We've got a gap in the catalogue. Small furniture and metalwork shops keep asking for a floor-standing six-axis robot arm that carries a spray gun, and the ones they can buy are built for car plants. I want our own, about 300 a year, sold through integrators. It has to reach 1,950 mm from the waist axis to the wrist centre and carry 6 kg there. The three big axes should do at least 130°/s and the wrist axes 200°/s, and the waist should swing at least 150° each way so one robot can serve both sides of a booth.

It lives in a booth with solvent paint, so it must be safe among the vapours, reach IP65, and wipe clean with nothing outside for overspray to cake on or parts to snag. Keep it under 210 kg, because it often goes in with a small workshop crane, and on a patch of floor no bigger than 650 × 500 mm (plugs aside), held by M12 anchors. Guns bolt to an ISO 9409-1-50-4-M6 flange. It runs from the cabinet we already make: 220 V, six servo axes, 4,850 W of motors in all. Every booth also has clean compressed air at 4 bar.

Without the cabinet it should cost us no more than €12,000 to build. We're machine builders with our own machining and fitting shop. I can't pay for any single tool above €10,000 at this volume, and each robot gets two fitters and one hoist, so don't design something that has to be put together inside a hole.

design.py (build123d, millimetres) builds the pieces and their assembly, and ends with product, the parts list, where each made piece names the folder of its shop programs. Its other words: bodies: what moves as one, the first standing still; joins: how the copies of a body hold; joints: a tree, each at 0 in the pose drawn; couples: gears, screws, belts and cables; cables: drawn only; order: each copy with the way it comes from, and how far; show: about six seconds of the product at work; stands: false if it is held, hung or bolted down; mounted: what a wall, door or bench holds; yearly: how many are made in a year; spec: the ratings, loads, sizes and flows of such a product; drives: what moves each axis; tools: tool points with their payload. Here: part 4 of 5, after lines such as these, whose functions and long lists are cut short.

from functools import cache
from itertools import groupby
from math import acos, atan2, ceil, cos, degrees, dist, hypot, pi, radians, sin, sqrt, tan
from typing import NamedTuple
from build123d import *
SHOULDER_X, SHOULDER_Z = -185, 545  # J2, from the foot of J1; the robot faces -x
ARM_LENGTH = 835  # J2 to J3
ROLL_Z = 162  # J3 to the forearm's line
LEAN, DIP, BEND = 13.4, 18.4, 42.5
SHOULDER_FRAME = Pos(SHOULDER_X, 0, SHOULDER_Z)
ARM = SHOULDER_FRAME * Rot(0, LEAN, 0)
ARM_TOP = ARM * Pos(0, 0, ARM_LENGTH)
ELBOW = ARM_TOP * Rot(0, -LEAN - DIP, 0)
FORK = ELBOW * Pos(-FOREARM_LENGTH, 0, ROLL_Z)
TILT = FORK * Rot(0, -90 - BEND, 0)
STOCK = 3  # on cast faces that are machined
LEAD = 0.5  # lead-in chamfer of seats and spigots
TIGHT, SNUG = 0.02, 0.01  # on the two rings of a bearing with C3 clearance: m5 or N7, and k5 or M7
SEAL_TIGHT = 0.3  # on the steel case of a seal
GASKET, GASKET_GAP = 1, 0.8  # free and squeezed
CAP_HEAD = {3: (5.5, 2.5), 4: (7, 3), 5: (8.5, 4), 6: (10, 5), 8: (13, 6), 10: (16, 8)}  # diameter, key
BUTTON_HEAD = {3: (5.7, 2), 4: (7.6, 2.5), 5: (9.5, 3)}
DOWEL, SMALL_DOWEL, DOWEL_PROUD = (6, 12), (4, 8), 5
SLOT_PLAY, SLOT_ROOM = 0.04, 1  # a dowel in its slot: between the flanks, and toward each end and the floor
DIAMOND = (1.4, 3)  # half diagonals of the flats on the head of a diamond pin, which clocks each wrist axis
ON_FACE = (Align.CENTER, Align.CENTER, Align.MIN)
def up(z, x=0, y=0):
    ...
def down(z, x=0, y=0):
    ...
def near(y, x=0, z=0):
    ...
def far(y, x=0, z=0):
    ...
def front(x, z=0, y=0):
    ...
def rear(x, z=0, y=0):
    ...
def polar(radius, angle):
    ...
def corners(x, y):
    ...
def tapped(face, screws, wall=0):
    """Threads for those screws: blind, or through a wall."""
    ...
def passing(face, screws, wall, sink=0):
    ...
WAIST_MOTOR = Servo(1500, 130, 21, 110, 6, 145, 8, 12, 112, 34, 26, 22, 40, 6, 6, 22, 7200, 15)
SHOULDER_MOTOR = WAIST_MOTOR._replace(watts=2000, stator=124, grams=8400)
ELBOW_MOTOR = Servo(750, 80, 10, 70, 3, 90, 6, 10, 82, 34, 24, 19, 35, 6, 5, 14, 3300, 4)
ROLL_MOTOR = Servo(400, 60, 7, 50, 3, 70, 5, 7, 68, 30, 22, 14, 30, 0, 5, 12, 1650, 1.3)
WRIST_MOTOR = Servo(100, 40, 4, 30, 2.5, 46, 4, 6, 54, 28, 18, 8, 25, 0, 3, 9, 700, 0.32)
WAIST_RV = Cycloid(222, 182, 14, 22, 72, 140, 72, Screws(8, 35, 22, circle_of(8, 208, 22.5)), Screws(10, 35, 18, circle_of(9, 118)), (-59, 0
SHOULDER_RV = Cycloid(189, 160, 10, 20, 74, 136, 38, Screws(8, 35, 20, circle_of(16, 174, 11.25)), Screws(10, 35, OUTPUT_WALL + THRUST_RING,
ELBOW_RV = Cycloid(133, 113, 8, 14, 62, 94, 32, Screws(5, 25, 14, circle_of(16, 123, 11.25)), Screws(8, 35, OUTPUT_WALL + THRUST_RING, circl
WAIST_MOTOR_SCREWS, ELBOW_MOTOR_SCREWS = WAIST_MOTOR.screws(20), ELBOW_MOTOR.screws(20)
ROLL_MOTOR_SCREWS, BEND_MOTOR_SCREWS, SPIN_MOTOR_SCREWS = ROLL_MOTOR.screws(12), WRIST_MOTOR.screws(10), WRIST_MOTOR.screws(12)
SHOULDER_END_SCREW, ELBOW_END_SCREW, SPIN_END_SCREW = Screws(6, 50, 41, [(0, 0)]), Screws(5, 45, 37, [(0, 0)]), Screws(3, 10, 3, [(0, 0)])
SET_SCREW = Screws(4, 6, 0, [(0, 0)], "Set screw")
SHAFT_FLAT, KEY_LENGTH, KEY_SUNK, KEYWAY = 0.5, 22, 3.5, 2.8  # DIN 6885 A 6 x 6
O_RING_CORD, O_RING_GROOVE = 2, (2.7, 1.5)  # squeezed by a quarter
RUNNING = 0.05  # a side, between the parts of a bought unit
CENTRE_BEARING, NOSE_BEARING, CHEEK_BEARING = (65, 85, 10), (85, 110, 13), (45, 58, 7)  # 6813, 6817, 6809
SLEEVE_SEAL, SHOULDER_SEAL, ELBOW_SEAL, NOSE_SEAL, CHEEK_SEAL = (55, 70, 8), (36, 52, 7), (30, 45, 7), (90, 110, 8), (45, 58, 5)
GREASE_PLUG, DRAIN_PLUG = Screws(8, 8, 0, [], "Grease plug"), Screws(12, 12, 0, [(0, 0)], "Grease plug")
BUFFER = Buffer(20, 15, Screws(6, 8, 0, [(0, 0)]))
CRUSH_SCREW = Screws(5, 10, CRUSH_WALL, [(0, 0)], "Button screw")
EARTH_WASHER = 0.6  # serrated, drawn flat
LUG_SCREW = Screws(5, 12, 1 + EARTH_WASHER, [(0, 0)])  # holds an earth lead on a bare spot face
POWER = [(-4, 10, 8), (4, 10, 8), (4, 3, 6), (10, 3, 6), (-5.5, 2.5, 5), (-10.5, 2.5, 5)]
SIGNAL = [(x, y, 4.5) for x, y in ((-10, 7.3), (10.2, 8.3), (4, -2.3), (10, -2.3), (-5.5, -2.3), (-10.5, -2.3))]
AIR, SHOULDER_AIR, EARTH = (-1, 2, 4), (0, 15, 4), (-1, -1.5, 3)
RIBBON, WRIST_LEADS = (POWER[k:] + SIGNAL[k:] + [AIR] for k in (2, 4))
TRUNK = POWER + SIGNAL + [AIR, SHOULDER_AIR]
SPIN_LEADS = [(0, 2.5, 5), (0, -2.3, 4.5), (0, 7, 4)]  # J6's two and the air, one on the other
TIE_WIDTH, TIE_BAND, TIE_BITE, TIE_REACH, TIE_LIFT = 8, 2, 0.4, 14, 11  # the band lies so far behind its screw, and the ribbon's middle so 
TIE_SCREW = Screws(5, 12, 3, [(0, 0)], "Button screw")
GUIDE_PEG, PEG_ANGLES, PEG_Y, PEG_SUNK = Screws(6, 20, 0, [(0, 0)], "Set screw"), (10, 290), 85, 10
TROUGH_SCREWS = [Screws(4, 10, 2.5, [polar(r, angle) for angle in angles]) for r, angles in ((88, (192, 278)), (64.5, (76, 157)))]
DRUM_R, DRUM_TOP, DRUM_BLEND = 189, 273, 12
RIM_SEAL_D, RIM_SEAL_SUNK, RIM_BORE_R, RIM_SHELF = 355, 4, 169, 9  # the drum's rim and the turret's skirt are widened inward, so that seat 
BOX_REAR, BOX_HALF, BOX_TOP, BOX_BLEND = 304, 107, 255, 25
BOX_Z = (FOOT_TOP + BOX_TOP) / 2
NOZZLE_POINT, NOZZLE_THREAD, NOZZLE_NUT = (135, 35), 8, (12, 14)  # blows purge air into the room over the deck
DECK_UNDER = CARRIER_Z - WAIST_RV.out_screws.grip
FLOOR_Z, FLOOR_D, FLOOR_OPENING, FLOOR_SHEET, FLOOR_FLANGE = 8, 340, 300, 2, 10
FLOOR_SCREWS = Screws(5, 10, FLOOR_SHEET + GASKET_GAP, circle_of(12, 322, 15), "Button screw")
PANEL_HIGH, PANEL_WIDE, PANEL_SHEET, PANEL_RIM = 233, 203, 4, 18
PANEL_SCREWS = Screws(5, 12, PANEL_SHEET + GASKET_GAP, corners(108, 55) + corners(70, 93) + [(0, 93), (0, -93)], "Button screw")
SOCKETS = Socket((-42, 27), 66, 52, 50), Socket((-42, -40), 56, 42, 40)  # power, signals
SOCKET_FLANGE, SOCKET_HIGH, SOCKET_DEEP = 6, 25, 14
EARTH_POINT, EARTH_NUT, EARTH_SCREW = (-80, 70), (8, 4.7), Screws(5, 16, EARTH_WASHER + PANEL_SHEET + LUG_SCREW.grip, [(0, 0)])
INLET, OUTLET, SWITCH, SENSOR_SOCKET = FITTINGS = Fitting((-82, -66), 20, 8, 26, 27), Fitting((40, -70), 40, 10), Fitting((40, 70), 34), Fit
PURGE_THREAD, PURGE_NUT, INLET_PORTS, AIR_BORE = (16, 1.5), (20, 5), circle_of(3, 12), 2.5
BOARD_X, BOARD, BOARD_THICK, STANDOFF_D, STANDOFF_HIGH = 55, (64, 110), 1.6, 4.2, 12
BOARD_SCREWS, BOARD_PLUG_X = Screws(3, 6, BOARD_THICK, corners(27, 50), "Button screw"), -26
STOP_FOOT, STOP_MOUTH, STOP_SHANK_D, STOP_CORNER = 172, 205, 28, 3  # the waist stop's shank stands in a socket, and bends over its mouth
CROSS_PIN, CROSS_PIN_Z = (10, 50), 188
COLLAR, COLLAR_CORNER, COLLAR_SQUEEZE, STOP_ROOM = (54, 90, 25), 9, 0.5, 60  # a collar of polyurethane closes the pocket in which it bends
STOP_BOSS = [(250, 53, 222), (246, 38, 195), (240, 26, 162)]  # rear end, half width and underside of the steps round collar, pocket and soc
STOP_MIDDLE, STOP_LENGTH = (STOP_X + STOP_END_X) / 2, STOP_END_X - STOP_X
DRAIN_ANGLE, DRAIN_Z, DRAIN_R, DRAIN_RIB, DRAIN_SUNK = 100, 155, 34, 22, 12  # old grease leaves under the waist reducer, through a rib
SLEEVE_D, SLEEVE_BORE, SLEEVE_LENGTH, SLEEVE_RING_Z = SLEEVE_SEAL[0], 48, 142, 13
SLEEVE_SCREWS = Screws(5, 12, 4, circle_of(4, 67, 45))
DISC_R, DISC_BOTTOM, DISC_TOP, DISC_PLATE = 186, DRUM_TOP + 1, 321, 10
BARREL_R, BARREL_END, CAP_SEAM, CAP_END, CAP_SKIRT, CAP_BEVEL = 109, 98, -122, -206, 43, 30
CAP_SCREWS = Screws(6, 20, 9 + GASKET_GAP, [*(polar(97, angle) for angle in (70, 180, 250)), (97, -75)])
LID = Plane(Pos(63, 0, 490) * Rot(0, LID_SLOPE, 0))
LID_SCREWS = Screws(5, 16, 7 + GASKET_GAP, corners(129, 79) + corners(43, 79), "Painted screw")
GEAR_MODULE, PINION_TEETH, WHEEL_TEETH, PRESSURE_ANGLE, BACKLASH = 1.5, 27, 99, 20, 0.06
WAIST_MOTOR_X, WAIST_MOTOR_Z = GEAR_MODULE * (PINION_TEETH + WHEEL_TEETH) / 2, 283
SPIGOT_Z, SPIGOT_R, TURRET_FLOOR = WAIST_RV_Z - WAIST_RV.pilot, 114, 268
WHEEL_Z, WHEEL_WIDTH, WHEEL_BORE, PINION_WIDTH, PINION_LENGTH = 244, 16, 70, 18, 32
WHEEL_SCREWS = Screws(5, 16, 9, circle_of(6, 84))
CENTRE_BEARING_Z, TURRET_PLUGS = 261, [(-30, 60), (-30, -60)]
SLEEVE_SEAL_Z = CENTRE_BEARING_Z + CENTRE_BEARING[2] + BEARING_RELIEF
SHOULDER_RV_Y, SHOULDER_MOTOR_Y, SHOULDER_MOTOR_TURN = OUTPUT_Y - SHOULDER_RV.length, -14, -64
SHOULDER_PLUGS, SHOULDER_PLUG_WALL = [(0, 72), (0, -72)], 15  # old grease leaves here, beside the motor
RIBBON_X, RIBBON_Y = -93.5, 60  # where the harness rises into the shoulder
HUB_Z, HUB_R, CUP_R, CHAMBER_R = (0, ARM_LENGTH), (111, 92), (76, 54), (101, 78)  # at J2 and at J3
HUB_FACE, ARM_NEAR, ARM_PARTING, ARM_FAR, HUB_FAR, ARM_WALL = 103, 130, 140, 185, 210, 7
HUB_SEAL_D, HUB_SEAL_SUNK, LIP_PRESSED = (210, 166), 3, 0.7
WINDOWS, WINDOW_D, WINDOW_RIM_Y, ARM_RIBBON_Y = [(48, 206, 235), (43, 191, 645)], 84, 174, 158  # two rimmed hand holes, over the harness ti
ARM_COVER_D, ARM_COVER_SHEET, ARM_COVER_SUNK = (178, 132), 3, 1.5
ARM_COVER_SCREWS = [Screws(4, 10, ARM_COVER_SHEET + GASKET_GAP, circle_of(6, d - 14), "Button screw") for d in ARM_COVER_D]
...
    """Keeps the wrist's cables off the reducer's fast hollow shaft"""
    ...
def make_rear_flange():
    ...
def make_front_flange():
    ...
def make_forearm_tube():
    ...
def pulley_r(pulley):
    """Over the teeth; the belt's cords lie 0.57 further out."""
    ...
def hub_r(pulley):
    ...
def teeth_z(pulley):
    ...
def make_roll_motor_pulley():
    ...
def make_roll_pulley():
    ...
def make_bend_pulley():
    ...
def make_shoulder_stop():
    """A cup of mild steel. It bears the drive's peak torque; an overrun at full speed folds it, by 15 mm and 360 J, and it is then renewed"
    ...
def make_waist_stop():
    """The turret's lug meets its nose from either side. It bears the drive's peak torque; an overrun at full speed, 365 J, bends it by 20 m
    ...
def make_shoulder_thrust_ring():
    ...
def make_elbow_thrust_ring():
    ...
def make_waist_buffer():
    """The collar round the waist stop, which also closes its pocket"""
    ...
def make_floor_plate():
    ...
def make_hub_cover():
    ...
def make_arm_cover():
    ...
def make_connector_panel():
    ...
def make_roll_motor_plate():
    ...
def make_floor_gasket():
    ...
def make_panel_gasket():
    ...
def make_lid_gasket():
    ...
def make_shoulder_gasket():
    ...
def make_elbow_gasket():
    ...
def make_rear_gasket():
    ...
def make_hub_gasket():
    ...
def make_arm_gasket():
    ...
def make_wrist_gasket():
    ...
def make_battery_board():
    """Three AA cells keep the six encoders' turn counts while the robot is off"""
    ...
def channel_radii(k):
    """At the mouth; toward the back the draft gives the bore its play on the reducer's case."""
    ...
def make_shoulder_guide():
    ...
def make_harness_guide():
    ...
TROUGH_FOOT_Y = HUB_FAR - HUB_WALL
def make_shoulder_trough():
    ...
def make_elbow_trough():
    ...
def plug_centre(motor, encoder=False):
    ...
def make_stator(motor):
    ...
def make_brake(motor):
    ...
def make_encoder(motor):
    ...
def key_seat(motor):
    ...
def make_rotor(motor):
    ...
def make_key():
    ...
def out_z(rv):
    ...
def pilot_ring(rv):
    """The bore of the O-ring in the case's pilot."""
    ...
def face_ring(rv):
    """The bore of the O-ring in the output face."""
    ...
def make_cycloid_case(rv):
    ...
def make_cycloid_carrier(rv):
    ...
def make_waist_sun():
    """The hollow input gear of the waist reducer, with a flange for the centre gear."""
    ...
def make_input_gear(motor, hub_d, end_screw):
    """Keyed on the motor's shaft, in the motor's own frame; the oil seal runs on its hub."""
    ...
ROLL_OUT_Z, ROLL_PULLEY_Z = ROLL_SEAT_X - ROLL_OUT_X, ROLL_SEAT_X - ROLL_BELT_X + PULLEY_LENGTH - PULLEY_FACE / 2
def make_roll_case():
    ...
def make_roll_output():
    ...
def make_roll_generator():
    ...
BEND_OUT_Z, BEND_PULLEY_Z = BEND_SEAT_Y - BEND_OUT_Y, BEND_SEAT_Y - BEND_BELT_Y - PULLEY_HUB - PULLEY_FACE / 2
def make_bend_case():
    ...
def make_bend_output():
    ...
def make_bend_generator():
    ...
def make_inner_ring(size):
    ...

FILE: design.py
def make_outer_ring(size):
    """With its balls and shields."""
    bore, d, width = size
    inner, outer = bore / 2 + (d - bore) / 7 + RUNNING, d / 2 - (d - bore) / 7
    with BuildPart() as ring:
        turn([(inner, 0.4), (outer, 0.4), (outer, 0), (d / 2, 0, 0.3), (d / 2, width, 0.3), (outer, width), (outer, width - 0.4), (inner, width - 0.4)])
    return ring.part


def make_lip_seal(size):
    """The lip is drawn a little into its shaft."""
    shaft, r, width = size[0] / 2, (size[1] + SEAL_TIGHT) / 2, size[2]
    with BuildPart() as seal:
        turn([(r, 0, 0.3), (r, width, 0.3), (shaft + 1, width), (shaft - 0.4, 0.4 * width), (shaft + 0.6, 0.2 * width), (shaft + 2, 0.2 * width), (shaft + 2.5, width - 1.5), (r - 1.5, width - 1.5), (r - 1.5, 0)])
    return seal.part


def make_face_seal(d, high):
    """Its steel case is pressed into a step of one link, and the face of the next presses its lip down by a fifth."""
    r, bore, case = d / 2, d / 2 - 4, (d + SEAL_TIGHT) / 2
    with BuildPart() as seal:
        turn([(bore, 0), (case, 0, 0.3), (case, high - 3), (r - 2, high - 2.5), (r, high - 0.5), (r - 0.4, high + LIP_PRESSED), (bore + 1, high - 2), (bore, high - 3)])
    return seal.part


def make_o_ring(bore):
    with BuildPart() as ring:
        Torus((bore + O_RING_CORD) / 2, O_RING_CORD / 2)
    return ring.part


def make_belt(driven, driver, centres):
    """Its teeth lie in the pulleys' grooves and are left out"""
    wheels = [(0, 0, pulley_r(driven)), (centres, 0, pulley_r(driver))]
    with BuildPart() as belt:
        extrude(wrapped(wheels, BELT_BACK) - wrapped(wheels), BELT_WIDTH / 2, both=True)
    return belt.part


def make_socket(socket):
    """The plug's ring screws onto its barrel, whose bore is the flame path; the barrel's thread is left out"""
    r, body = socket.barrel_d / 2, socket.body_d / 2
    with BuildPart() as piece:
        with BuildSketch():
            RectangleRounded(socket.flange, socket.flange, 6)
        extrude(amount=SOCKET_FLANGE)
        turn([(0, -SOCKET_DEEP), (body, -SOCKET_DEEP, 1), (body, 0), (r, 0), (r, SOCKET_HIGH, 1), (r - 4, SOCKET_HIGH, LEAD), (r - 4, SOCKET_FLANGE), (0, SOCKET_FLANGE)])
        machine({"screw holes": passing(down(0), socket.screws(), SOCKET_FLANGE)})
    return piece.part


def make_fitting(fitting):
    r, bore = PURGE_THREAD[0] / 2, fitting.bore / 2
    with BuildPart() as piece:
        turn([(bore, -fitting.stub), (r, -fitting.stub, 1), (r, 0), (fitting.d / 2, 0), (fitting.d / 2, fitting.length, 1), (bore, fitting.length)])
    return piece.part


def make_purge_inlet():
    """A manifold: its bore ends in a chamber, from which three ports lead on."""
    roof = INLET.length - 8
    with BuildPart() as inlet:
        add(make_fitting(INLET))
        post(up(roof), INLET.bore, INLET.length - roof)
        post(up(roof - 6), INLET.d - 8, 6, Mode.SUBTRACT)
        post(up(roof), AIR_BORE, INLET.length - roof, Mode.SUBTRACT, INLET_PORTS)
    return inlet.part


def make_deck_nozzle():
    (across, high), r = NOZZLE_NUT, NOZZLE_THREAD / 2
    with BuildPart() as nozzle:
        add(make_nut(AIR_BORE, across, high))
        turn([(AIR_BORE / 2, -NOZZLE_THREAD), (r, -NOZZLE_THREAD, LEAD), (r, 0), (AIR_BORE / 2, 0)])
    return nozzle.part


def middle_of(leads):
    return (min(x - d / 2 for x, _, d in leads) + max(x + d / 2 for x, _, d in leads)) / 2


def make_tie(leads):
    """A cable tie on its saddle, pulled tight on a rubber sleeve round its leads; the screw is at the origin."""
    reach = lambda lead, angle: Vector(lead[:2]).dot(Vector(polar(1, angle))) + lead[2] / 2
    outermost = [lead for lead, _ in groupby(max(leads, key=lambda lead: reach(lead, angle)) for angle in range(5, 360, 10))]
    hull = [(x - middle_of(leads), y + TIE_LIFT, d / 2) for x, y, d in outermost[outermost[0] == outermost[-1]:]]
    side, back = Plane.YZ.offset(-TIE_REACH), -TIE_REACH - TIE_WIDTH / 2
    with BuildPart() as tie:
        slab((back, 6), (-6, 6), (0, TIE_SCREW.grip))
        slab((back, back + TIE_WIDTH), (-6, 6), (0, TIE_LIFT - 4))
        extrude(side * wrapped(hull, TIE_BAND), TIE_WIDTH / 2, both=True)
        extrude(side * wrapped(hull, -TIE_BITE), TIE_WIDTH, both=True, mode=Mode.SUBTRACT)
        machine({"screw hole": passing(down(0), TIE_SCREW, TIE_SCREW.grip)})
    return tie.part


def make_grommet():
    """Split; it squeezes the flange motor's leads in the journal, and lets the purge air back through a spare hole."""
    with BuildPart() as grommet:
        turn([(0, 0), (JOURNAL_BORE / 2 + TIE_BITE, 0, 1), (JOURNAL_BORE / 2 + TIE_BITE, GROMMET_LENGTH), (0, GROMMET_LENGTH)])
        for _, y, d in SPIN_LEADS:
            post(up(0, 2 - y, GROMMET_LANE), d - 2 * TIE_BITE, GROMMET_LENGTH, Mode.SUBTRACT)
        post(up(0, 0, -GROMMET_LANE), GROMMET_VENT, GROMMET_LENGTH, Mode.SUBTRACT)
    return grommet.part


def make_coupler():
    """A socket with two ears, and the plugs in it; both sides clamp their leads, and its air contact has a branch for the elbow motor."""
    (wide, high, length), ear = COUPLER, COUPLER_SCREWS.points[0][1]
    with BuildPart() as coupler:
        extrude(up(COUPLER_SCREWS.grip - length) * shape([(*p, 2) for p in corners(high / 2, wide / 2)]), length)
        extrude(shape([(*p, 4) for p in corners(6, ear + 5)]), COUPLER_SCREWS.grip)
        machine({"screw holes": passing(down(0), COUPLER_SCREWS, COUPLER_SCREWS.grip)})
    return coupler.part


def make_buffer(buffer):
    r, stud = buffer.d / 2, buffer.stud
    with BuildPart() as piece:
        turn([(0, -stud.length), (stud.size / 2, -stud.length, LEAD), (stud.size / 2, 0), (r, 0), (r, buffer.high, 1.5), (0, buffer.high)])
    return piece.part


def make_earth_washer():
    with BuildPart() as washer:
        turn(band(10, 5.3, 0, EARTH_WASHER))
    return washer.part


def make_earth_lug():
    with BuildPart() as lug:
        Cylinder(5, 1, align=ON_FACE)
        slab((0, 10), (-2.5, 2.5), (0, 1))
        post(rear(8, 2.2), 4.4, 8)
        post(up(0), 5.3, 1, Mode.SUBTRACT)
    return lug.part


def make_nut(size, across, high):
    with BuildPart() as nut:
        with BuildSketch():
            RegularPolygon(across / 2, 6, major_radius=False)
            Circle(size / 2, mode=Mode.SUBTRACT)
        extrude(amount=high)
    return nut.part


STANDOFF_THREAD = tapped(up(STANDOFF_HIGH), BOARD_SCREWS._replace(points=[(0, 0)]))


def make_standoff():
    """Blind, so that the panel stays tight; the knurl under its head is clinched into the sheet."""
    with BuildPart() as standoff:
        turn(band(STANDOFF_D + 2 * TIGHT, 0, 0, STANDOFF_HIGH))
        machine({"thread": STANDOFF_THREAD})
    return standoff.part


def make_dowel(d, length, over=SNUG):
    """Ground to m6, it is tight in a reamed hole; ground to h8, it slides."""
    r = (d + over) / 2
    with BuildPart() as dowel:
        turn([(0, 0), (r, 0, d / 10), (r, length, d / 10), (0, length)])
    return dowel.part


def make_diamond_pin():
    """Its shank is tight in the driven piece. Its head slides into the reducer, and is relieved toward the pilot, which alone centres."""
    (d, length), (across, along) = SMALL_DOWEL, DIAMOND
    shank, head = (d + SNUG) / 2, spigot(d, SLOT_PLAY)
    with BuildPart() as pin:
        turn([(0, 0), (head, 0, LEAD), (head, length / 2), (0, length / 2)])
        extrude(shape([(across, 0), (0, along), (-across, 0), (0, -along)]), length / 2, mode=Mode.INTERSECT)
        turn([(0, length / 2), (shank, length / 2), (shank, length, d / 10), (0, length)])
    return pin.part


@cache
def make_screw(kind, size, length):
    """The head stands on z = 0; set screws and plugs have none."""
    r = size / 2
    with BuildPart() as screw:
        turn([(0, 0), (0, -length), (r, -length, 0.12 * size), (r, 0)])
        if kind == "Button screw":
            (d, key), top = BUTTON_HEAD[size], 0.55 * size
            with BuildSketch(Plane.XZ):
                with BuildLine():
                    dome = RadiusArc((d / 2, 0.15 * top), (0.7 * key, top), -0.55 * d)
                    Polyline(dome @ 1, (0, top), (0, 0), (d / 2, 0), dome @ 0)
                make_face()
            revolve(axis=Axis.Z)
        elif kind in ("Set screw", "Grease plug"):
            key, top = r, 0
        else:
            (d, key), top = CAP_HEAD[size], size
            turn([(0, 0), (d / 2, 0), (d / 2, top, 0.1 * size), (0, top)])
        with BuildSketch(up(top)):
            RegularPolygon(key / 2, 6, major_radius=False)
        extrude(amount=-0.65 * key, mode=Mode.SUBTRACT)
    return screw.part


# ================================================================ where the pieces stand
def on(frame, face):
    return frame * face.location


def out(location, distance):
    """So far along a face's own normal."""
    return location * Pos(0, 0, distance)


def gasket_on(face):
    return out(face, (GASKET_GAP - GASKET) / 2)


def cover_on(face):
    return out(face, GASKET_GAP)


WORLD, TURNED_OVER = Location(), Rot(180, 0, 0)

FLOOR_AT, PANEL_FACE, CROSS_PIN_AT, NOZZLE_AT = (on(WORLD, face) for face in (down(FLOOR_Z), rear(BOX_REAR, BOX_Z), CROSS_PIN_FACE, NOZZLE_FACE))
PANEL_AT, SLEEVE_AT = cover_on(PANEL_FACE), on(WORLD, down(DECK_UNDER))
SOCKETS_AT = [out(PANEL_AT, PANEL_SHEET) * Pos(socket.point) for socket in SOCKETS]
BOARD_AT, EARTH_AT = on(PANEL_AT, down(PANEL_SHEET - STANDOFF_HIGH, BOARD_X)), on(PANEL_AT, down(0, *EARTH_POINT))
PURGE_AT, PURGE_NAMES = [on(PANEL_AT, down(0, *fitting.point)) for fitting in FITTINGS], ("Purge inlet", "Purge outlet", "Pressure switch", "Sensor socket")
LUGS_AT = [EARTH_AT, on(WORLD, BASE_EARTH), on(ARM, ARM_EARTH) * Rot(0, 0, -90)]
EARTH_NUT_AT = on(EARTH_AT, down(-PANEL_SHEET - EARTH_WASHER))
BUFFERS_AT, SHOULDER_STOPS_AT = [on(ELBOW, face) for face in DOG_FACES], [on(WORLD, face) for face in (FORWARD_STOP_FACE, BACK_STOP_FACE)]
TIES = {  # body, place, leads: each joint's loop or twist has one at both ends
    "Trunk tie-1": ("base", on(WORLD, BASE_TIE), TRUNK), "Trunk tie-2": ("turret", on(WORLD, TURRET_TIE), TRUNK),
    "Ribbon tie-1": ("upper arm", on(ARM, ARM_TIES[0]), RIBBON), "Ribbon tie-2": ("upper arm", on(ARM, ARM_TIES[1]), RIBBON), "Ribbon tie-3": ("elbow", on(ELBOW, ELBOW_TIE), RIBBON),
    "Wrist tie-1": ("forearm", on(FORK, FORK_TIE), WRIST_LEADS), "Duct tie-1": ("forearm", on(FORK, DUCT_TIE), SPIN_LEADS),
}
LID_AT, SHOULDER_CAP_AT, ELBOW_CAP_AT, REAR_AT = on(WORLD, LID), on(WORLD, shoulder(CAP_SEAM)), on(ELBOW, near(KNUCKLE_SEAM)), on(ELBOW, rear(CASE_REAR, ROLL_Z))
ARM_COVERS_AT = [*(on(ARM, far(HUB_FAR - ARM_COVER_SUNK, 0, z)) for z in HUB_Z), *(on(ARM, face) for face in WINDOW_FACES)]
CUPS_AT = [on(ARM, far(CUP_FLOOR, 0, z)) for z in HUB_Z]
HUB_SEALS_AT = [on(ARM, near(HUB_FACE + HUB_SEAL_SUNK, 0, z)) for z in HUB_Z]
HUB_SEAL_HIGH, RIM_SEAL_Z = HUB_FACE + HUB_SEAL_SUNK - BARREL_END, DRUM_TOP - RIM_SEAL_SUNK
GUIDES_AT, TROUGHS_AT, COUPLER_AT = [on(frame, near(0)) for frame in (SHOULDER_FRAME, ELBOW)], [on(frame, near(0)) for frame in (ARM, ARM_TOP)], on(ELBOW, COUPLER_FACE)
PEGS_AT = [on(frame, peg_face(k, channel_radii(k)[1] - PEG_SUNK + GUIDE_PEG.length)) for k, frame in enumerate((SHOULDER_FRAME, ELBOW))]
BELT_COVER_AT, DUCT_COVER_AT, GROMMET_AT = on(FORK, near(NEAR_CHEEK)), on(FORK, far(FAR_CHEEK)), on(TILT, far(GROMMET_Y))

WAIST_RV_AT, SHOULDER_RV_AT, ELBOW_RV_AT = on(WORLD, down(SPIGOT_Z)), on(WORLD, shoulder(SHOULDER_RV_Y + SHOULDER_RV.pilot, far)), on(ELBOW, far(ELBOW_RV_Y + ELBOW_RV.pilot))
SHOULDER_CARRIER_AT, ELBOW_CARRIER_AT = on(ARM, far(SHOULDER_RV_Y + SHOULDER_RV.pilot)), on(ARM, far(ELBOW_RV_Y + ELBOW_RV.pilot, 0, ARM_LENGTH))
OUTPUTS_AT = [out(at, out_z(rv)) for at, rv in ((WAIST_RV_AT, WAIST_RV), (SHOULDER_CARRIER_AT, SHOULDER_RV), (ELBOW_CARRIER_AT, ELBOW_RV))]
SUN_AT = Rot(0, 0, 180 / WHEEL_TEETH)  # a gap meets the pinion's tooth
ROLL_WAVE_AT, BEND_WAVE_AT, SPIN_WAVE_AT = on(ELBOW, front(ROLL_SEAT_X, ROLL_Z)), on(FORK, near(BEND_SEAT_Y)), on(TILT, up(SPIN_Z))
NOSE_AT, SHAFT_AT, TUBE_REAR_AT, TUBE_FRONT_AT = on(ELBOW, front(NOSE_X, ROLL_Z)), out(ROLL_WAVE_AT, ROLL_OUT_Z), on(ELBOW, front(TUBE_X, ROLL_Z)), on(FORK, rear(ROOT_X))
ROLL_PLATE_AT, BEND_PLATE_AT = on(ELBOW, rear(ROLL_PLATE_X, ROLL_MOTOR_Z)), on(FORK, near(NEAR_CHEEK, BEND_CENTRES))
BEND_OUTPUT_AT, TOOL_AT, CHEEK_AT = on(TILT, near(BEND_SEAT_Y)), out(SPIN_WAVE_AT, SPIN_LENGTH), on(FORK, far(CHEEK_SHOULDER_Y - CHEEK_BEARING[2]))

WAIST_MOTOR_AT = on(WORLD, up(WAIST_MOTOR_Z, WAIST_MOTOR_X)) * Rot(0, 0, 180)
SHOULDER_MOTOR_AT, ELBOW_MOTOR_AT = on(WORLD, SHOULDER_MOTOR_FACE), on(ELBOW, ELBOW_MOTOR_FACE)
ROLL_MOTOR_AT, BEND_MOTOR_AT, SPIN_MOTOR_AT = out(ROLL_PLATE_AT, ROLL_PLATE_SHEET), BEND_PLATE_AT * TURNED_OVER, on(TILT, down(SPIN_MOTOR_Z))
PINION_AT = out(WAIST_MOTOR_AT, -WAIST_MOTOR.shaft)
ROLL_BELT_AT, BEND_BELT_AT = on(ELBOW, rear(ROLL_BELT_X, ROLL_Z)) * Rot(0, 0, 180), on(FORK, near(BEND_BELT_Y))
ROLL_DRIVEN_AT, BEND_DRIVEN_AT = on(ROLL_WAVE_AT, down(ROLL_PULLEY_Z)), out(BEND_WAVE_AT, BEND_PULLEY_Z)
ROLL_DRIVER_AT = on(ELBOW, front(ROLL_BELT_X + teeth_z(ROLL_DRIVER) + PULLEY_FACE / 2, ROLL_MOTOR_Z))
BEND_DRIVER_AT = on(FORK, near(BEND_BELT_Y + teeth_z(BEND_DRIVER) + PULLEY_FACE / 2, BEND_CENTRES))


def set_screw_in(at, pulley):
    return on(at, rear(hub_r(pulley) - SHAFT_FLAT, PULLEY_HUB / 2))


# Each screwed joint: the body it belongs to, the face in which its threads begin, its screws.
# Cap screws are class 12.9. They go in with anaerobic locker, which also seals the threads that run through a wall.
# The earth screws have serrated washers instead, on faces that are kept free of paint and greased.
# Bare joints between nose ring, tube, fork, reducers and tilt body get flange sealant.
FASTENINGS = {
    "floor plate": ("base", FLOOR_AT, FLOOR_SCREWS),
    "panel": ("base", PANEL_FACE, PANEL_SCREWS),
    "power socket": ("base", SOCKETS_AT[0], SOCKETS[0].screws()),
    "signal socket": ("base", SOCKETS_AT[1], SOCKETS[1].screws()),
    "board": ("base", BOARD_AT, BOARD_SCREWS),
    "earth": ("base", EARTH_NUT_AT * TURNED_OVER, EARTH_SCREW),
    "waist drain": ("base", on(WORLD, DRAIN.offset(-DRAIN_SUNK - 1)), DRAIN_PLUG),
    "sleeve": ("base", SLEEVE_AT, SLEEVE_SCREWS),
    "base earth": ("base", LUGS_AT[1], LUG_SCREW),
    "waist output": ("base", OUTPUTS_AT[0], WAIST_RV.out_screws),
    "waist case": ("turret", WAIST_RV_AT, WAIST_RV.case_screws),
    "centre gear": ("centre gear", out(SUN_AT, WHEEL_Z), WHEEL_SCREWS),
    "pinion": ("waist rotor", on(PINION_AT, far(WAIST_MOTOR.shaft_d / 2 + SET_SCREW.length, 0, PINION_SET_Z)), SET_SCREW),
    "waist motor": ("turret", WAIST_MOTOR_AT, WAIST_MOTOR_SCREWS),
    "waist grease": ("turret", on(WORLD, up(WAIST_MOTOR_Z + STOCK)), GREASE_PLUG._replace(points=TURRET_PLUGS)),
    "lid": ("turret", LID_AT, LID_SCREWS),
    "shoulder case": ("turret", SHOULDER_RV_AT, SHOULDER_RV.case_screws),
    "shoulder motor": ("turret", SHOULDER_MOTOR_AT, WAIST_MOTOR_SCREWS),
    "shoulder drain": ("turret", SHOULDER_MOTOR_AT, GREASE_PLUG._replace(points=SHOULDER_PLUGS)),
    "shoulder input": ("shoulder rotor", on(SHOULDER_MOTOR_AT, down(-SHOULDER_MOTOR.shaft)), SHOULDER_END_SCREW),
    "shoulder cap": ("turret", SHOULDER_CAP_AT, CAP_SCREWS),
    "shoulder guide": ("turret", PEGS_AT[0], GUIDE_PEG),
    "back stop": ("turret", SHOULDER_STOPS_AT[1], CRUSH_SCREW),
    "forward stop": ("turret", SHOULDER_STOPS_AT[0], CRUSH_SCREW),
    "shoulder trough": ("upper arm", out(TROUGHS_AT[0], -TROUGH_FOOT_Y), TROUGH_SCREWS[0]),
    "elbow trough": ("upper arm", out(TROUGHS_AT[1], -TROUGH_FOOT_Y), TROUGH_SCREWS[1]),
    "shoulder output": ("upper arm", OUTPUTS_AT[1], SHOULDER_RV.out_screws),
    "shoulder grease": ("upper arm", CUPS_AT[0], GREASE_PLUG._replace(points=CUP_PLUGS[0])),
    "elbow output": ("upper arm", OUTPUTS_AT[2], ELBOW_RV.out_screws),
    "elbow grease": ("upper arm", CUPS_AT[1], GREASE_PLUG._replace(points=CUP_PLUGS[1])),
    "arm earth": ("upper arm", LUGS_AT[2], LUG_SCREW),
    "hub cover": ("upper arm", ARM_COVERS_AT[0], ARM_COVER_SCREWS[0]),
    "upper cover": ("upper arm", ARM_COVERS_AT[1], ARM_COVER_SCREWS[1]),
    "lower window": ("upper arm", ARM_COVERS_AT[2], ARM_COVER_SCREWS[1]),
    "upper window": ("upper arm", ARM_COVERS_AT[3], ARM_COVER_SCREWS[1]),
    "elbow case": ("elbow", ELBOW_RV_AT, ELBOW_RV.case_screws),
    "elbow motor": ("elbow", ELBOW_MOTOR_AT, ELBOW_MOTOR_SCREWS),
    "elbow drain": ("elbow", ELBOW_MOTOR_AT, GREASE_PLUG._replace(points=ELBOW_PLUGS)),
    "elbow input": ("elbow rotor", on(ELBOW_MOTOR_AT, down(-ELBOW_MOTOR.shaft)), ELBOW_END_SCREW),
    "elbow cap": ("elbow", ELBOW_CAP_AT, KNUCKLE_SCREWS),
    "harness guide": ("elbow", PEGS_AT[1], GUIDE_PEG),
    "coupler": ("elbow", COUPLER_AT, COUPLER_SCREWS),
    "roll case": ("elbow", ROLL_WAVE_AT, ROLL_CASE_SCREWS),
    "nose": ("elbow", NOSE_AT, NOSE_SCREWS),
    "roll motor": ("elbow", ROLL_MOTOR_AT, ROLL_MOTOR_SCREWS),
    "roll plate": ("elbow", ROLL_PLATE_AT, ROLL_PLATE_SCREWS),
    "roll motor pulley": ("roll rotor", set_screw_in(ROLL_DRIVER_AT, ROLL_DRIVER), SET_SCREW),
    "roll pulley": ("roll input", set_screw_in(ROLL_DRIVEN_AT, ROLL_DRIVEN), SET_SCREW),
    "rear cover": ("elbow", REAR_AT, REAR_SCREWS),
    "roll output": ("forearm", SHAFT_AT, ROLL_OUT_SCREWS),
    "roll sleeve": ("forearm", out(SHAFT_AT, SHAFT_WEB), ROLL_SLEEVE_SCREWS),
    "tube rear": ("forearm", TUBE_REAR_AT, TUBE_REAR_SCREWS),
    "tube front": ("forearm", TUBE_FRONT_AT, TUBE_FRONT_SCREWS),
    "bend case": ("forearm", BEND_WAVE_AT, BEND_CASE_SCREWS),
    "bend motor": ("forearm", BEND_MOTOR_AT, BEND_MOTOR_SCREWS),
    "bend plate": ("forearm", BEND_PLATE_AT, BEND_PLATE_SCREWS),
    "bend motor pulley": ("bend rotor", set_screw_in(BEND_DRIVER_AT, BEND_DRIVER), SET_SCREW),
    "bend pulley": ("bend input", set_screw_in(BEND_DRIVEN_AT, BEND_DRIVEN), SET_SCREW),
    "belt cover": ("forearm", BELT_COVER_AT, COVER_SCREWS),
    "belt cover rear": ("forearm", BELT_COVER_AT, COVER_REAR_SCREWS),
    "duct cover": ("forearm", DUCT_COVER_AT, DUCT_SCREWS),
    "bend output": ("tilt", on(BEND_OUTPUT_AT, down(BEND_OUT_Z)), BEND_OUT_SCREWS),
    "journal": ("tilt", on(TILT, far(JOURNAL_Y)), JOURNAL_SCREWS),
    "spin motor": ("tilt", SPIN_MOTOR_AT, SPIN_MOTOR_SCREWS),
    "spin case": ("tilt", on(TILT, up(TILT_FACE)), SPIN_CASE_SCREWS),
    "spin input": ("spin rotor", on(SPIN_MOTOR_AT, down(-WRIST_MOTOR.shaft)), SPIN_END_SCREW),
    "tool flange": ("flange", TOOL_AT, TOOL_SCREWS),
    **{name: (owner, at, TIE_SCREW) for name, (owner, at, _) in TIES.items()},
}


def screw_name(screws):
    return f"{screws.kind} M{screws.size}x{screws.length}"


def screws_named(name):
    """(joint, place, screws) for every copy of one kind and size, in the order of their numbers."""
    return [(joint, face * Pos(*point, screws.grip), screws) for joint, (_, face, screws) in FASTENINGS.items() if screw_name(screws) == name for point in screws.points]


def fitted(name):
    return [(at, make_screw(screws.kind, screws.size, screws.length)) for _, at, screws in screws_named(name)]


def ties_round(leads):
    return [(at, make_tie(leads)) for _, at, held in TIES.values() if held == leads]


def screws_of(joint):
    name = screw_name(FASTENINGS[joint][2])
    return [f"{name}-{number}" for number, (owner, _, _) in enumerate(screws_named(name), 1) if owner == joint]


DOWELS_AT = [at * Pos(*rv.dowel, DOWEL_PROUD - DOWEL[1]) for at, rv in zip(OUTPUTS_AT, (WAIST_RV, SHOULDER_RV, ELBOW_RV))]
OUTPUT_DOWELS_AT = [FASTENINGS[joint][1] * Pos(*point, -SMALL_DOWEL[1] / 2) for joint, point in (("roll output", ROLL_DOWEL), ("bend output", BEND_DOWEL), ("tool flange", TOOL_DOWEL))]
KEYS_AT = [on(at, key_seat(motor)) for at, motor in ((WAIST_MOTOR_AT, WAIST_MOTOR), (SHOULDER_MOTOR_AT, SHOULDER_MOTOR), (ELBOW_MOTOR_AT, ELBOW_MOTOR))]
RING_SUNK = O_RING_CORD / 2 - O_RING_GROOVE[1]


# ================================================================ harness
def station(body, frame, at, way, across):
    """A point of the harness: the way it runs there, and the way across its four-wide ribbon."""
    way, across = Vector(way).normalized(), Vector(across)
    return body, on(frame, Plane(at, across - way * across.dot(way), way))


def round_hub(body, frame, r, y, angle, sense, across):
    """A station on a circle round J2 or J3; sense 1 runs from +x toward +z."""
    (x, z), (wx, wz) = polar(r, angle), polar(sense, angle + 90)
    return station(body, frame, (x, y, z), (wx, 0, wz), (0, across, 0))


def loop_tip(body, frame, r, ys, angle, sense, across):
    """The tip of the rolling loop that starts at that angle and doubles back at another y."""
    angle += sense * degrees(abs(ys[1] - ys[0]) / 2 / r)
    (x, z), (wx, wz), way = polar(r, angle), polar(sense, angle + 90), 1 if ys[1] > ys[0] else -1
    return station(body, frame, (x, sum(ys) / 2, z), (0, way, 0), (-way * across * wx, 0, -way * across * wz))


def in_tie(name):
    """The stations at both edges of a tie's band."""
    body, at, leads = TIES[name]
    return [station(body, at, (side * TIE_WIDTH / 2 - TIE_REACH, -middle_of(leads), TIE_LIFT), X, Y) for side in (-1, 1)]


def in_coil(body, at, heading, slope=0):
    """A station of the clock spring round J5, in the grommet's frame."""
    (x, y), (flat, fall) = polar(1, heading), polar(1, slope)
    return station(body, GROMMET_AT, at, (flat * x, flat * y, -fall), (-y, x, 0))


SHOULDER_LOOP_R, SHOULDER_LOOP, ELBOW_LOOP = RIBBON_X - SHOULDER_X, 205, 138  # each loop rolls by half its joint's angle, and keeps 17 degrees of its legs at the buffers
COIL_R, COIL_ANGLES, COIL_Z = (36, 25), (180 + BEND, 600), FAR_CHEEK + TIE_LIFT - GROMMET_Y
FIRST_LANE = STOP_BOSS[-1][1] + 5
X, Y, Z = Vector(1, 0, 0), Vector(0, 1, 0), Vector(0, 0, 1)
THROUGH_WAIST = [
    *in_tie("Trunk tie-1"), station("base", WORLD, (50, 0, 95), -X, Y), station("base", WORLD, (5, 0, 140), Z, Y), station("base", WORLD, (5, 0, 285), Z, Y),
    station("turret", WORLD, (-49, 30, 346), (-3, 1.7, 1), (-1, 0.4, 0)), *in_tie("Trunk tie-2")]
ROUND_SHOULDER = [
    station("turret", WORLD, (RIBBON_X, RIBBON_Y, SHOULDER_Z - 60), Z, Y),
    *(round_hub("turret", SHOULDER_FRAME, SHOULDER_LOOP_R, RIBBON_Y, k * SHOULDER_LOOP / 5, 1, 1) for k in range(6)),
    loop_tip("turret", SHOULDER_FRAME, SHOULDER_LOOP_R, (RIBBON_Y, ARM_RIBBON_Y), SHOULDER_LOOP, 1, 1),
    *(round_hub("upper arm", ARM, SHOULDER_LOOP_R, ARM_RIBBON_Y, angle, -1, -1) for angle in (SHOULDER_LOOP + LEAN, 180, 145)), *in_tie("Ribbon tie-1")]
ROUND_ELBOW = [
    *in_tie("Ribbon tie-2"), *(round_hub("upper arm", ARM_TOP, ELBOW_LOOP_R, ARM_RIBBON_Y, angle, -1, 1) for angle in (215, ELBOW_LOOP + LEAN + DIP)),
    loop_tip("elbow", ELBOW, ELBOW_LOOP_R, (ARM_RIBBON_Y, ELBOW_LOOP_Y), ELBOW_LOOP, -1, 1),
    *(round_hub("elbow", ELBOW, ELBOW_LOOP_R, ELBOW_LOOP_Y, angle, 1, -1) for angle in (ELBOW_LOOP, 180, 225, 270, 315)),
    round_hub("elbow", ELBOW, ELBOW_LOOP_R, ELBOW_LOOP_Y, 0, 1, -1), station("elbow", ELBOW, (ELBOW_LOOP_R, 53, 45), Z, -Y), *in_tie("Ribbon tie-3")]
TO_ELBOW, WRIST_MIDDLE = THROUGH_WAIST + ROUND_SHOULDER + ROUND_ELBOW, middle_of(WRIST_LEADS)
COUPLER_IN, COUPLER_OUT = (station("elbow", COUPLER_AT, (0, -WRIST_MIDDLE - 6, COUPLER_SCREWS.grip - depth), -Z, Y) for depth in (0, COUPLER[2]))
TO_COUPLER = [station("elbow", on(ELBOW, ELBOW_TIE), (-2, -middle_of(RIBBON), TIE_LIFT), X, Y), COUPLER_IN]
THROUGH_FOREARM = [
    COUPLER_OUT, station("elbow", ELBOW, (-29, 21 + WRIST_MIDDLE, ROLL_Z + 26), (-0.1, -0.6, -1), -Y), station("elbow", ELBOW, (-52, WRIST_MIDDLE, ROLL_Z), -X, -Y),
    station("forearm", ELBOW, (ROLL_OUT_X - 15, WRIST_MIDDLE, ROLL_Z), -X, -Y), *in_tie("Wrist tie-1")]
ROUND_BEND = [
    station("forearm", FORK, (176, 38, -12), (-0.3, 1, 0), Z), *in_tie("Duct tie-1"), station("forearm", FORK, (45, FAR_CHEEK + TIE_LIFT, -23), (-1, 0, -0.25), Z),
    *(in_coil("forearm" if k < 3 else "tilt", (*polar(COIL_R[0] + (COIL_R[1] - COIL_R[0]) * k / 6, angle), COIL_Z), angle + 94)
      for k in range(7) for angle in [COIL_ANGLES[0] + (COIL_ANGLES[1] - COIL_ANGLES[0]) * k / 6]),
    in_coil("tilt", (15.5, -11, COIL_Z + 2), 78), in_coil("tilt", (6.5, GROMMET_LANE, COIL_Z - 9), 169, 46), in_coil("tilt", (2, GROMMET_LANE, GROMMET_LENGTH), 180, 90),
    station("tilt", TILT, (2, GROMMET_Y, -GROMMET_LANE), -Y, Z), station("tilt", TILT, (2, 25, -15 - GROMMET_LANE), -Z, -Y), station("tilt", TILT, (2, 25, -37), -Z, -Y)]


def point(body, at):
    """A cable's point on a face, running out of it."""
    return [body, [round(v, 2) for v in at.position], [round(v, 3) for v in at.z_axis.direction]]


def lead_at(body, frame, at, way):
    return point(body, on(frame, Plane(at, z_dir=way)))


def leads_at(body, frame, *places):
    return [lead_at(body, frame, *place) for place in places]


def into_plug(body, frame, motor, encoder, way):
    return lead_at(body, frame, plug_centre(motor, encoder) - way * motor.plug / 2, way)


def box_loop(y):
    """The slack in the connection box, beside the stop's boss, which lets the panel come 100 back."""
    inward = -18 if y > 0 else 18
    return leads_at("base", WORLD, ((261, y, 150), Z), ((261, y, 158), Z), ((235, y, 184), -X), ((209, y, 158), -Z), ((209, y + inward / 2, 122), (0, inward / 50, -1)), ((183, y + inward, 96), (-1, inward / 50, 0)))


def from_socket(socket, pin, lane):
    return [point("base", on(SOCKETS_AT[socket], down(-SOCKET_DEEP, *pin))), *box_loop(lane if socket else -lane)]


def along(stations, slot):
    return [point(body, at * Pos(slot[:2])) for body, at in stations]


def cable(d, finish, *stretches):
    return {"d": d, "finish": finish, "through": [place for stretch in stretches for place in stretch]}

def harness_leads(encoder):
    """The six motor cables, or the six encoder cables, each from its socket to its plug; the wrist's two are parted at the coupler."""
    slots, finish = (SIGNAL, "black rubber") if encoder else (POWER, "orange plastic")
    pick = lambda power, signal: signal if encoder else power
    x, spin_plug = ELBOW_LOOP_R + slots[2][1], plug_centre(WRIST_MOTOR, encoder)
    ends = [
        leads_at("turret", WORLD, pick(((-70, 36, 446), (1, -0.5, 0)), ((-66, 44, 440), (1, -0.4, 0)))) + [into_plug("turret", WAIST_MOTOR_AT, WAIST_MOTOR, encoder, -X)],
        leads_at("turret", WORLD, pick(((-110, 20, 446), -Y), ((-120, 28, 438), -Y)), pick(((-118, -25, 452), (-0.2, -1, 0.2)), ((-140, -25, 438), (-0.3, -1, 0.1))))
        + [into_plug("turret", SHOULDER_MOTOR_AT, SHOULDER_MOTOR, encoder, Z)],
        leads_at("elbow", ELBOW, ((x, 38, 190), Z), ((x, 6, 224), -Y), ((x, -41, 180), -Z), ((x - 3, -41, 40), -Z)) + [into_plug("elbow", ELBOW_MOTOR_AT, ELBOW_MOTOR, encoder, -Y)],
        leads_at("elbow", ELBOW, pick(((52, 12, 204), (-1, -1, 0)), ((72, 19, 190), (0.7, -1, -0.15)))) + [into_plug("elbow", ROLL_MOTOR_AT, ROLL_MOTOR, encoder, -X)],
        along(TO_COUPLER, slots[4]), along(TO_COUPLER, slots[5])]
    wrist_ends = [
        [into_plug("forearm", BEND_MOTOR_AT, WRIST_MOTOR, encoder, pick(-X, Z))],
        along(ROUND_BEND, SPIN_LEADS[encoder]) + leads_at("tilt", TILT, pick(((12, 10, -56), (1, -1.2, 0)), ((14.5, 15, -51), (1, -1, 0))), ((spin_plug.X, -spin_plug.Y, -37), Z))
        + [into_plug("tilt", SPIN_MOTOR_AT, WRIST_MOTOR, encoder, -Z)]]
    lanes = [sorted(slots, reverse=not encoder).index(slot) for slot in slots]  # from the box's middle outward
    pins = [(10 - 10 * (lane // 2), pick(1, -1) * (10 * (lane % 2) - 2)) for lane in lanes]
    return [*(cable(slot[2], finish, from_socket(encoder, pins[k], FIRST_LANE + pick(7.5, 5.5) * lanes[k]), along(THROUGH_WAIST if k < 2 else TO_ELBOW, slot), ends[k]) for k, slot in enumerate(slots)),
            *(cable(slot[2], finish, along(THROUGH_FOREARM, slot), end) for slot, end in zip(slots[4:], wrist_ends))]


def purge_tubes():
    """From the inlet to the deck's nozzle, to the shoulder cap and to the coupler; from the coupler to the elbow cap and the tilt body. In the caps they are tied to the encoders' leads, and end open."""
    ports = [[point("base", on(PURGE_AT[0], up(INLET.length, *port)))] for port in INLET_PORTS]
    lanes, x = [FIRST_LANE + 33 + 5 * k for k in range(3)], ELBOW_LOOP_R - 8
    to_deck = [lead_at("base", WORLD, (160, 52, 100), (-1, -0.5, 0.3)), point("base", on(NOZZLE_AT, down(NOZZLE_NUT[1])))]
    to_shoulder_cap = leads_at("turret", WORLD, ((-108, 20, 436), (-0.3, -1, 0)), ((-132, -25, 431), (-0.4, -1, 0))) + leads_at("turret", SHOULDER_MOTOR_AT, ((76, -26, 110), Z), ((76, -26, 160), Z))
    to_elbow_cap = (leads_at("elbow", COUPLER_AT, ((0, 10, COUPLER_SCREWS.grip), Z)) + leads_at("elbow", ELBOW, ((x - 6, 0, 220), (0.2, -1, 0.1)), ((x, -41, 180), -Z), ((x - 3, -41, 40), -Z))
                    + leads_at("elbow", ELBOW_MOTOR_AT, ((30, 50, 72), (0.7, -0.7, 1)), ((48, 22, 140), Z)))
    return [cable(AIR[2], "blue plastic", *stretches) for stretches in (
        (ports[0], box_loop(lanes[0]), along(THROUGH_WAIST, SHOULDER_AIR), to_shoulder_cap), (ports[1], box_loop(lanes[1]), along(TO_ELBOW + TO_COUPLER, AIR)), (ports[2], box_loop(lanes[2]), to_deck),
        (to_elbow_cap,), (along(THROUGH_FOREARM, AIR), along(ROUND_BEND, SPIN_LEADS[2])))]


def into_socket(socket, pin):
    return point("base", on(SOCKETS_AT[socket], up(-SOCKET_DEEP, *pin)))


def panel_lead(d, finish, start, bows, end):
    """A lead that loops behind the panel into one of its sockets."""
    return cable(d, finish, [point("base", start)], leads_at("base", WORLD, *bows), [end])


def earth_leads():
    """From the power socket's earth to the panel's stud, to the base and to the upper arm, which carries no motor."""
    barrels, lane = [on(lug, rear(16, 2.2)) for lug in LUGS_AT], FIRST_LANE + 43
    to_lug = [lead_at("upper arm", LUGS_AT[2], (32, 14, 2.2), -Y), point("upper arm", barrels[2] * TURNED_OVER)]
    return [panel_lead(3, "yellow plastic", barrels[0], [((280, -62, 80), (-0.2, 1, 0))], into_socket(0, (-19, -8))),
            cable(3, "yellow plastic", from_socket(0, (-9, 18), lane + 4), [point("base", barrels[1] * TURNED_OVER)]),
            cable(3, "yellow plastic", from_socket(0, (0, 18), lane), along(THROUGH_WAIST + ROUND_SHOULDER, EARTH), to_lug)]


def signal_leads():
    """The battery's lead to the signal socket; those of the flow switch and the pressure switch run apart from all others, to a socket of their own."""
    flow, pressure = (on(at, up(fitting.length, 8)) for at, fitting in zip(PURGE_AT[1:], (OUTLET, SWITCH)))
    ends = [point("base", on(PURGE_AT[3], down(SENSOR_SOCKET.length, x))) for x in (-4, 4)]
    return [panel_lead(4.5, "black rubber", on(BOARD_AT, up(BOARD_THICK + 7, BOARD_PLUG_X)), [((271, 10, 140), (0, 0.6, -1))], into_socket(1, (10, 9))),
            panel_lead(3, "blue plastic", flow, [((254, 70, 197), Z)], ends[0]),
            panel_lead(3, "blue plastic", pressure, [((258, -70, 200), Z), ((258, -40, 236), Y), ((258, 50, 236), Y)], ends[1])]


# ================================================================ the robot
if __name__ == "__main__":
    arm_cover, arm_gasket, wrist_gasket, key, standoff = make_arm_cover(), make_arm_gasket(), make_wrist_gasket(), make_key(), make_standoff()
    wrist_stator, wrist_brake, wrist_encoder, wrist_rotor = make_stator(WRIST_MOTOR), make_brake(WRIST_MOTOR), make_encoder(WRIST_MOTOR), make_rotor(WRIST_MOTOR)
    assembly = Compound(children=[
        WORLD * make_base(),  # Base-1
        gasket_on(FLOOR_AT) * make_floor_gasket(),  # Floor gasket-1
        cover_on(FLOOR_AT) * make_floor_plate(),  # Floor plate-1
        gasket_on(PANEL_FACE) * make_panel_gasket(),  # Panel gasket-1
        PANEL_AT * make_connector_panel(),  # Connector panel-1
        SOCKETS_AT[0] * make_socket(SOCKETS[0]),  # Power socket-1
        SOCKETS_AT[1] * make_socket(SOCKETS[1]),  # Signal socket-1
        PURGE_AT[0] * make_purge_inlet(),  # Purge inlet-1
        PURGE_AT[1] * make_fitting(OUTLET),  # Purge outlet-1
        PURGE_AT[2] * make_fitting(SWITCH),  # Pressure switch-1
        PURGE_AT[3] * make_fitting(SENSOR_SOCKET),  # Sensor socket-1
        NOZZLE_AT * make_deck_nozzle(),  # Deck nozzle-1
        *[on(at, down(-PANEL_SHEET)) * make_nut(PURGE_THREAD[0], *PURGE_NUT) for at in PURGE_AT],  # Purge nut
        *[out(BOARD_AT, -STANDOFF_HIGH) * Pos(place) * standoff for place in BOARD_SCREWS.points],  # Standoff
        BOARD_AT * make_battery_board(),  # Battery board-1
        *[at * make_earth_lug() for at in LUGS_AT],  # Earth lug
        *[at * make_earth_washer() for at in (*(out(lug, LUG_SCREW.grip - EARTH_WASHER) for lug in LUGS_AT), out(EARTH_NUT_AT, -EARTH_WASHER))],  # Earth washer
        EARTH_NUT_AT * make_nut(EARTH_SCREW.size, *EARTH_NUT),  # Earth nut-1
        Pos(STOP_MIDDLE, 0, STOP_FOOT) * make_waist_stop(),  # Waist stop-1
        Pos(STOP_MIDDLE, 0, BOX_TOP - COLLAR[2]) * make_waist_buffer(),  # Waist buffer-1
        out(CROSS_PIN_AT, -CROSS_PIN[1]) * make_dowel(*CROSS_PIN),  # Cross pin-1
        *[at * make_shoulder_stop() for at in SHOULDER_STOPS_AT],  # Shoulder stop
        *[at * make_buffer(BUFFER) for at in BUFFERS_AT],  # Buffer
        on(SLEEVE_AT, down(SLEEVE_SCREWS.grip)) * make_waist_sleeve(),  # Waist sleeve-1
        out(SLEEVE_AT, SLEEVE_SCREWS.grip - SLEEVE_RING_Z) * make_o_ring(SLEEVE_GROOVE[0]),  # Sleeve ring-1
        Pos(0, 0, RIM_SEAL_Z) * make_face_seal(RIM_SEAL_D, DISC_BOTTOM - RIM_SEAL_Z),  # Rim seal-1
        *[at * tie for at, tie in ties_round(TRUNK)],  # Trunk tie
        *[at * tie for at, tie in ties_round(RIBBON)],  # Ribbon tie
        *[at * tie for at, tie in ties_round(WRIST_LEADS)],  # Wrist tie
        *[at * tie for at, tie in ties_round(SPIN_LEADS)],  # Duct tie
        *[at * make_dowel(*DOWEL, 0) for at in DOWELS_AT],  # Dowel
        *[at * make_diamond_pin() for at in OUTPUT_DOWELS_AT],  # Output dowel
        *[at * Pos(*TUBE_DOWEL, -SMALL_DOWEL[1] / 2) * make_dowel(*SMALL_DOWEL) for at in (TUBE_REAR_AT, TUBE_FRONT_AT)],  # Tube dowel
        *[at * key for at in KEYS_AT],  # Key

        WAIST_RV_AT * make_cycloid_case(WAIST_RV),  # Waist reducer case-1
        WAIST_RV_AT * make_cycloid_carrier(WAIST_RV),  # Waist reducer carrier-1
        SUN_AT * make_waist_sun(),  # Waist reducer sun-1
        out(WAIST_RV_AT, -WAIST_RV.pilot / 2) * make_o_ring(pilot_ring(WAIST_RV)),  # Waist pilot ring-1
        out(OUTPUTS_AT[0], RING_SUNK) * make_o_ring(face_ring(WAIST_RV)),  # Waist face ring-1
        out(SUN_AT, WHEEL_Z) * make_centre_gear(),  # Centre gear-1
        Pos(0, 0, CENTRE_BEARING_Z) * make_inner_ring(CENTRE_BEARING),  # Centre bearing inner-1
        Pos(0, 0, CENTRE_BEARING_Z) * make_outer_ring(CENTRE_BEARING),  # Centre bearing outer-1
        Pos(0, 0, SLEEVE_SEAL_Z) * make_lip_seal(SLEEVE_SEAL),  # Sleeve seal-1
        WORLD * make_turret(),  # Turret-1
        out(WAIST_MOTOR_AT, -0.75) * make_o_ring(WAIST_MOTOR.pilot_d),  # Waist motor ring-1
        WAIST_MOTOR_AT * make_stator(WAIST_MOTOR),  # Waist motor-1
        WAIST_MOTOR_AT * make_brake(WAIST_MOTOR),  # Waist brake-1
        WAIST_MOTOR_AT * make_encoder(WAIST_MOTOR),  # Waist encoder-1
        WAIST_MOTOR_AT * make_rotor(WAIST_MOTOR),  # Waist rotor-1
        PINION_AT * make_waist_pinion(),  # Waist pinion-1
        gasket_on(LID_AT) * make_lid_gasket(),  # Lid gasket-1
        cover_on(LID_AT) * make_turret_lid(),  # Turret lid-1

        SHOULDER_RV_AT * make_cycloid_case(SHOULDER_RV),  # Shoulder reducer case-1
        SHOULDER_CARRIER_AT * make_cycloid_carrier(SHOULDER_RV),  # Shoulder reducer carrier-1
        SHOULDER_MOTOR_AT * make_input_gear(SHOULDER_MOTOR, SHOULDER_SEAL[0], SHOULDER_END_SCREW),  # Shoulder input gear-1
        out(SHOULDER_RV_AT, -SHOULDER_RV.pilot / 2) * make_o_ring(pilot_ring(SHOULDER_RV)),  # Shoulder pilot ring-1
        out(OUTPUTS_AT[1], RING_SUNK) * make_o_ring(face_ring(SHOULDER_RV)),  # Shoulder face ring-1
        out(SHOULDER_MOTOR_AT, -SHOULDER_MOTOR.pilot - 1 - SHOULDER_SEAL[2]) * make_lip_seal(SHOULDER_SEAL),  # Shoulder oil seal-1
        SHOULDER_MOTOR_AT * make_stator(SHOULDER_MOTOR),  # Shoulder motor-1
        SHOULDER_MOTOR_AT * make_brake(SHOULDER_MOTOR),  # Shoulder brake-1
        SHOULDER_MOTOR_AT * make_encoder(SHOULDER_MOTOR),  # Shoulder encoder-1
        SHOULDER_MOTOR_AT * make_rotor(SHOULDER_MOTOR),  # Shoulder rotor-1
        gasket_on(SHOULDER_CAP_AT) * make_shoulder_gasket(),  # Shoulder gasket-1
        cover_on(SHOULDER_CAP_AT) * make_shoulder_cap(),  # Shoulder cap-1
        GUIDES_AT[0] * make_shoulder_guide(),  # Shoulder guide-1

        ARM * make_upper_arm(),  # Upper arm-1
        HUB_SEALS_AT[0] * make_face_seal(HUB_SEAL_D[0], HUB_SEAL_HIGH),  # Shoulder hub seal-1
        HUB_SEALS_AT[1] * make_face_seal(HUB_SEAL_D[1], HUB_SEAL_HIGH),  # Elbow hub seal-1
        out(on(ARM, PIN_FACE), PIN_PROUD - STOP_PIN[1]) * make_dowel(*STOP_PIN),  # Stop pin-1
        CUPS_AT[0] * make_shoulder_thrust_ring(),  # Shoulder thrust ring-1
        CUPS_AT[1] * make_elbow_thrust_ring(),  # Elbow thrust ring-1
        TROUGHS_AT[0] * make_shoulder_trough(),  # Shoulder trough-1
        TROUGHS_AT[1] * make_elbow_trough(),  # Elbow trough-1
        gasket_on(ARM_COVERS_AT[0]) * make_hub_gasket(),  # Hub gasket-1
        cover_on(ARM_COVERS_AT[0]) * make_hub_cover(),  # Hub cover-1
        *[gasket_on(at) * arm_gasket for at in ARM_COVERS_AT[1:]],  # Arm gasket
        *[cover_on(at) * arm_cover for at in ARM_COVERS_AT[1:]],  # Arm cover

        ELBOW * make_elbow_housing(),  # Elbow housing-1
        ELBOW_RV_AT * make_cycloid_case(ELBOW_RV),  # Elbow reducer case-1
        ELBOW_CARRIER_AT * make_cycloid_carrier(ELBOW_RV),  # Elbow reducer carrier-1
        ELBOW_MOTOR_AT * make_input_gear(ELBOW_MOTOR, ELBOW_SEAL[0], ELBOW_END_SCREW),  # Elbow input gear-1
        out(ELBOW_RV_AT, -ELBOW_RV.pilot / 2) * make_o_ring(pilot_ring(ELBOW_RV)),  # Elbow pilot ring-1
        out(OUTPUTS_AT[2], RING_SUNK) * make_o_ring(face_ring(ELBOW_RV)),  # Elbow face ring-1
        out(ELBOW_MOTOR_AT, -ELBOW_MOTOR.pilot - 1 - ELBOW_SEAL[2]) * make_lip_seal(ELBOW_SEAL),  # Elbow oil seal-1
        ELBOW_MOTOR_AT * make_stator(ELBOW_MOTOR),  # Elbow motor-1
        ELBOW_MOTOR_AT * make_brake(ELBOW_MOTOR),  # Elbow brake-1
        ELBOW_MOTOR_AT * make_encoder(ELBOW_MOTOR),  # Elbow encoder-1
        ELBOW_MOTOR_AT * make_rotor(ELBOW_MOTOR),  # Elbow rotor-1
        gasket_on(ELBOW_CAP_AT) * make_elbow_gasket(),  # Elbow gasket-1
        cover_on(ELBOW_CAP_AT) * make_elbow_cap(),  # Elbow cap-1
        GUIDES_AT[1] * make_harness_guide(),  # Harness guide-1
        COUPLER_AT * make_coupler(),  # Wrist coupler-1

        ROLL_WAVE_AT * make_roll_case(),  # Roll reducer case-1
        ROLL_WAVE_AT * make_roll_output(),  # Roll reducer output-1
        ROLL_WAVE_AT * make_roll_generator(),  # Roll wave generator-1
        ROLL_DRIVEN_AT * make_roll_pulley(),  # Roll pulley-1
        ROLL_BELT_AT * make_belt(ROLL_DRIVEN, ROLL_DRIVER, ROLL_CENTRES),  # Roll belt-1
        ROLL_DRIVER_AT * make_roll_motor_pulley(),  # Roll motor pulley-1
        ROLL_PLATE_AT * make_roll_motor_plate(),  # Roll motor plate-1
        ROLL_MOTOR_AT * make_stator(ROLL_MOTOR),  # Roll motor-1
        ROLL_MOTOR_AT * make_brake(ROLL_MOTOR),  # Roll brake-1
        ROLL_MOTOR_AT * make_encoder(ROLL_MOTOR),  # Roll encoder-1
        ROLL_MOTOR_AT * make_rotor(ROLL_MOTOR),  # Roll rotor-1
        gasket_on(REAR_AT) * make_rear_gasket(),  # Rear gasket-1
        cover_on(REAR_AT) * make_rear_cover(),  # Rear cover-1
        NOSE_AT * make_nose_ring(),  # Nose ring-1
        out(NOSE_AT, NOSE_BEARING_Z) * make_inner_ring(NOSE_BEARING),  # Nose bearing inner-1
        out(NOSE_AT, NOSE_BEARING_Z) * make_outer_ring(NOSE_BEARING),  # Nose bearing outer-1
        out(NOSE_AT, NOSE_LENGTH - NOSE_SEAL[2]) * make_lip_seal(NOSE_SEAL),  # Nose seal-1
        SHAFT_AT * make_roll_shaft(),  # Roll shaft-1
        SHAFT_AT * make_roll_sleeve(),  # Roll sleeve-1
        TUBE_REAR_AT * make_rear_flange(),  # Rear flange-1
        out(TUBE_REAR_AT, TUBE_REAR_SCREWS.grip + TUBE_NECK) * make_forearm_tube(),  # Forearm tube-1
        TUBE_FRONT_AT * make_front_flange(),  # Front flange-1

        FORK * make_wrist_fork(),  # Wrist fork-1
        BEND_WAVE_AT * make_bend_case(),  # Bend reducer case-1
        BEND_OUTPUT_AT * make_bend_output(),  # Bend reducer output-1
        BEND_WAVE_AT * make_bend_generator(),  # Bend wave generator-1
        BEND_DRIVEN_AT * make_bend_pulley(),  # Bend pulley-1
